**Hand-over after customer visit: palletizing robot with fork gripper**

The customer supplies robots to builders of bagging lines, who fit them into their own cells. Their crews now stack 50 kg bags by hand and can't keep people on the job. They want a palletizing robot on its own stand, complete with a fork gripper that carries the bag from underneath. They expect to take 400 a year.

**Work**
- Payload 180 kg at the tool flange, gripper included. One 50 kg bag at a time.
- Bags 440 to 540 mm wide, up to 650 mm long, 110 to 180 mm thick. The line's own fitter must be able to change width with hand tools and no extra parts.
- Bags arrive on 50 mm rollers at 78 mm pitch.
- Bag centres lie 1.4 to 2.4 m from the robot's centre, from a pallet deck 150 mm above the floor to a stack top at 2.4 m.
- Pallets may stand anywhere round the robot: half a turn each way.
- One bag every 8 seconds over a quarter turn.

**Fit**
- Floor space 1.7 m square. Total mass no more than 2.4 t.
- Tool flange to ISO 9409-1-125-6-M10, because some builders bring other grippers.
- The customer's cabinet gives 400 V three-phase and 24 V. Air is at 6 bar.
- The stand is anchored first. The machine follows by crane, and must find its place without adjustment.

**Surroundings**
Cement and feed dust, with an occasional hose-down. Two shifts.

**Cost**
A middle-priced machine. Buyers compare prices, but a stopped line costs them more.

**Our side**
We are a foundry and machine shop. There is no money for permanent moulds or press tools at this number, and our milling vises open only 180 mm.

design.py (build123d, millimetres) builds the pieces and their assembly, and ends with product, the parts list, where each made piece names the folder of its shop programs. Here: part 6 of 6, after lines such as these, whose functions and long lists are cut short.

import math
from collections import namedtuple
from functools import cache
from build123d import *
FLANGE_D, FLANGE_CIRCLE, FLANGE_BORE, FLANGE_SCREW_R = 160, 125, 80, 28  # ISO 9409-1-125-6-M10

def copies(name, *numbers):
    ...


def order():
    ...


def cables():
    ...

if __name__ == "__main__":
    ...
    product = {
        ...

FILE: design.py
        # Supply, all from the cabinet, where it is fused, through the sockets on the base:
        #   motor rail, four servo stages on a 560 V link, 400 V three-phase: 32 A (80 A peak) to each main motor, 5 A (14 A peak, 1 mm2) to the wrist motor;
        #     power socket, power trunk (10 mm2 cores, 36 A when nine are loaded), junction box, then one power cable to each motor (4 mm2 for 90 C, 38 A), with the brake's pair;
        #     earth goes with 10 mm2 to the base, and from there to the panel and the pedestal; two screws bond the cable tube, and a core of each power cable its motor's housing
        #   brake rail, 24 V 4 A from the cabinet's brake contactor: power socket, brake board (diodes, suppressors), brake trunk, junction box; 1.1 A a main brake, 0.6 A at the wrist
        #   release rail, 24 V 4 A from ahead of the contactors, so that it stays on after a stop: two poles of its own in the power socket, which take a 24 V battery
        #     when the mains are off, brake board, four guarded release buttons
        #   signal rail, 24 V 0.3 A: signal socket, measurement board (RS-422 back to the cabinet), resolver trunk, junction box, one cable to each resolver and thermistor;
        #     the resolvers take 3 V at 10 kHz, 20 mA each, and bursts from the 3.6 V battery when the rail is off
        #   user rail, 24 V 2 A from the cabinet's I/O: user socket, valve cable, valve block (six solenoids, six cylinder switches, 24 V, 0 V and earth: 15 of 19 poles)
        #   air, 6 bar: inlet, hose, valve block, two tubes to each cylinder
        # The stop buttons are on cabinet and pendant: their two channels drop both motor contactors and the brake rail.
        "cables": cables(),
        "order": order(),
        "show": [{"move": {"axis 2": 32, "axis 3": 32, "near cylinder": 80, "far cylinder": 80}, "seconds": 1},
                 {"move": {"near cylinder": 0, "far cylinder": 0, "press": 80}, "seconds": 0.5},
                 {"move": {"axis 2": 8, "axis 3": -8}, "seconds": 0.8},
                 {"move": {"axis 1": -95, "axis 2": 25, "axis 3": -15, "axis 4": 90}, "seconds": 1.2},
                 {"move": {"axis 2": 62, "axis 3": 28}, "seconds": 0.9},
                 {"move": {"near cylinder": 80, "far cylinder": 80, "press": 125}, "seconds": 0.4},
                 {"move": {"axis 2": 20, "axis 3": -5, "press": 0}, "seconds": 0.8},
                 {"move": {"axis 1": 0, "axis 2": 0, "axis 3": 0, "axis 4": 0, "near cylinder": 0, "far cylinder": 0}, "seconds": 1.2}],
        # One bag of 50 kg; the arm's rated payload stands under "tools"
        "carries": [{"on": copies("Finger"), "newtons": 500}],
        "stands": False,
        "mounted": copies("Anchor plate") + copies("Anchor"),
        "spec": {"grams": 2105000, "mates": [["Tool flange-1", f"PCD {FLANGE_CIRCLE}"]]},
    }
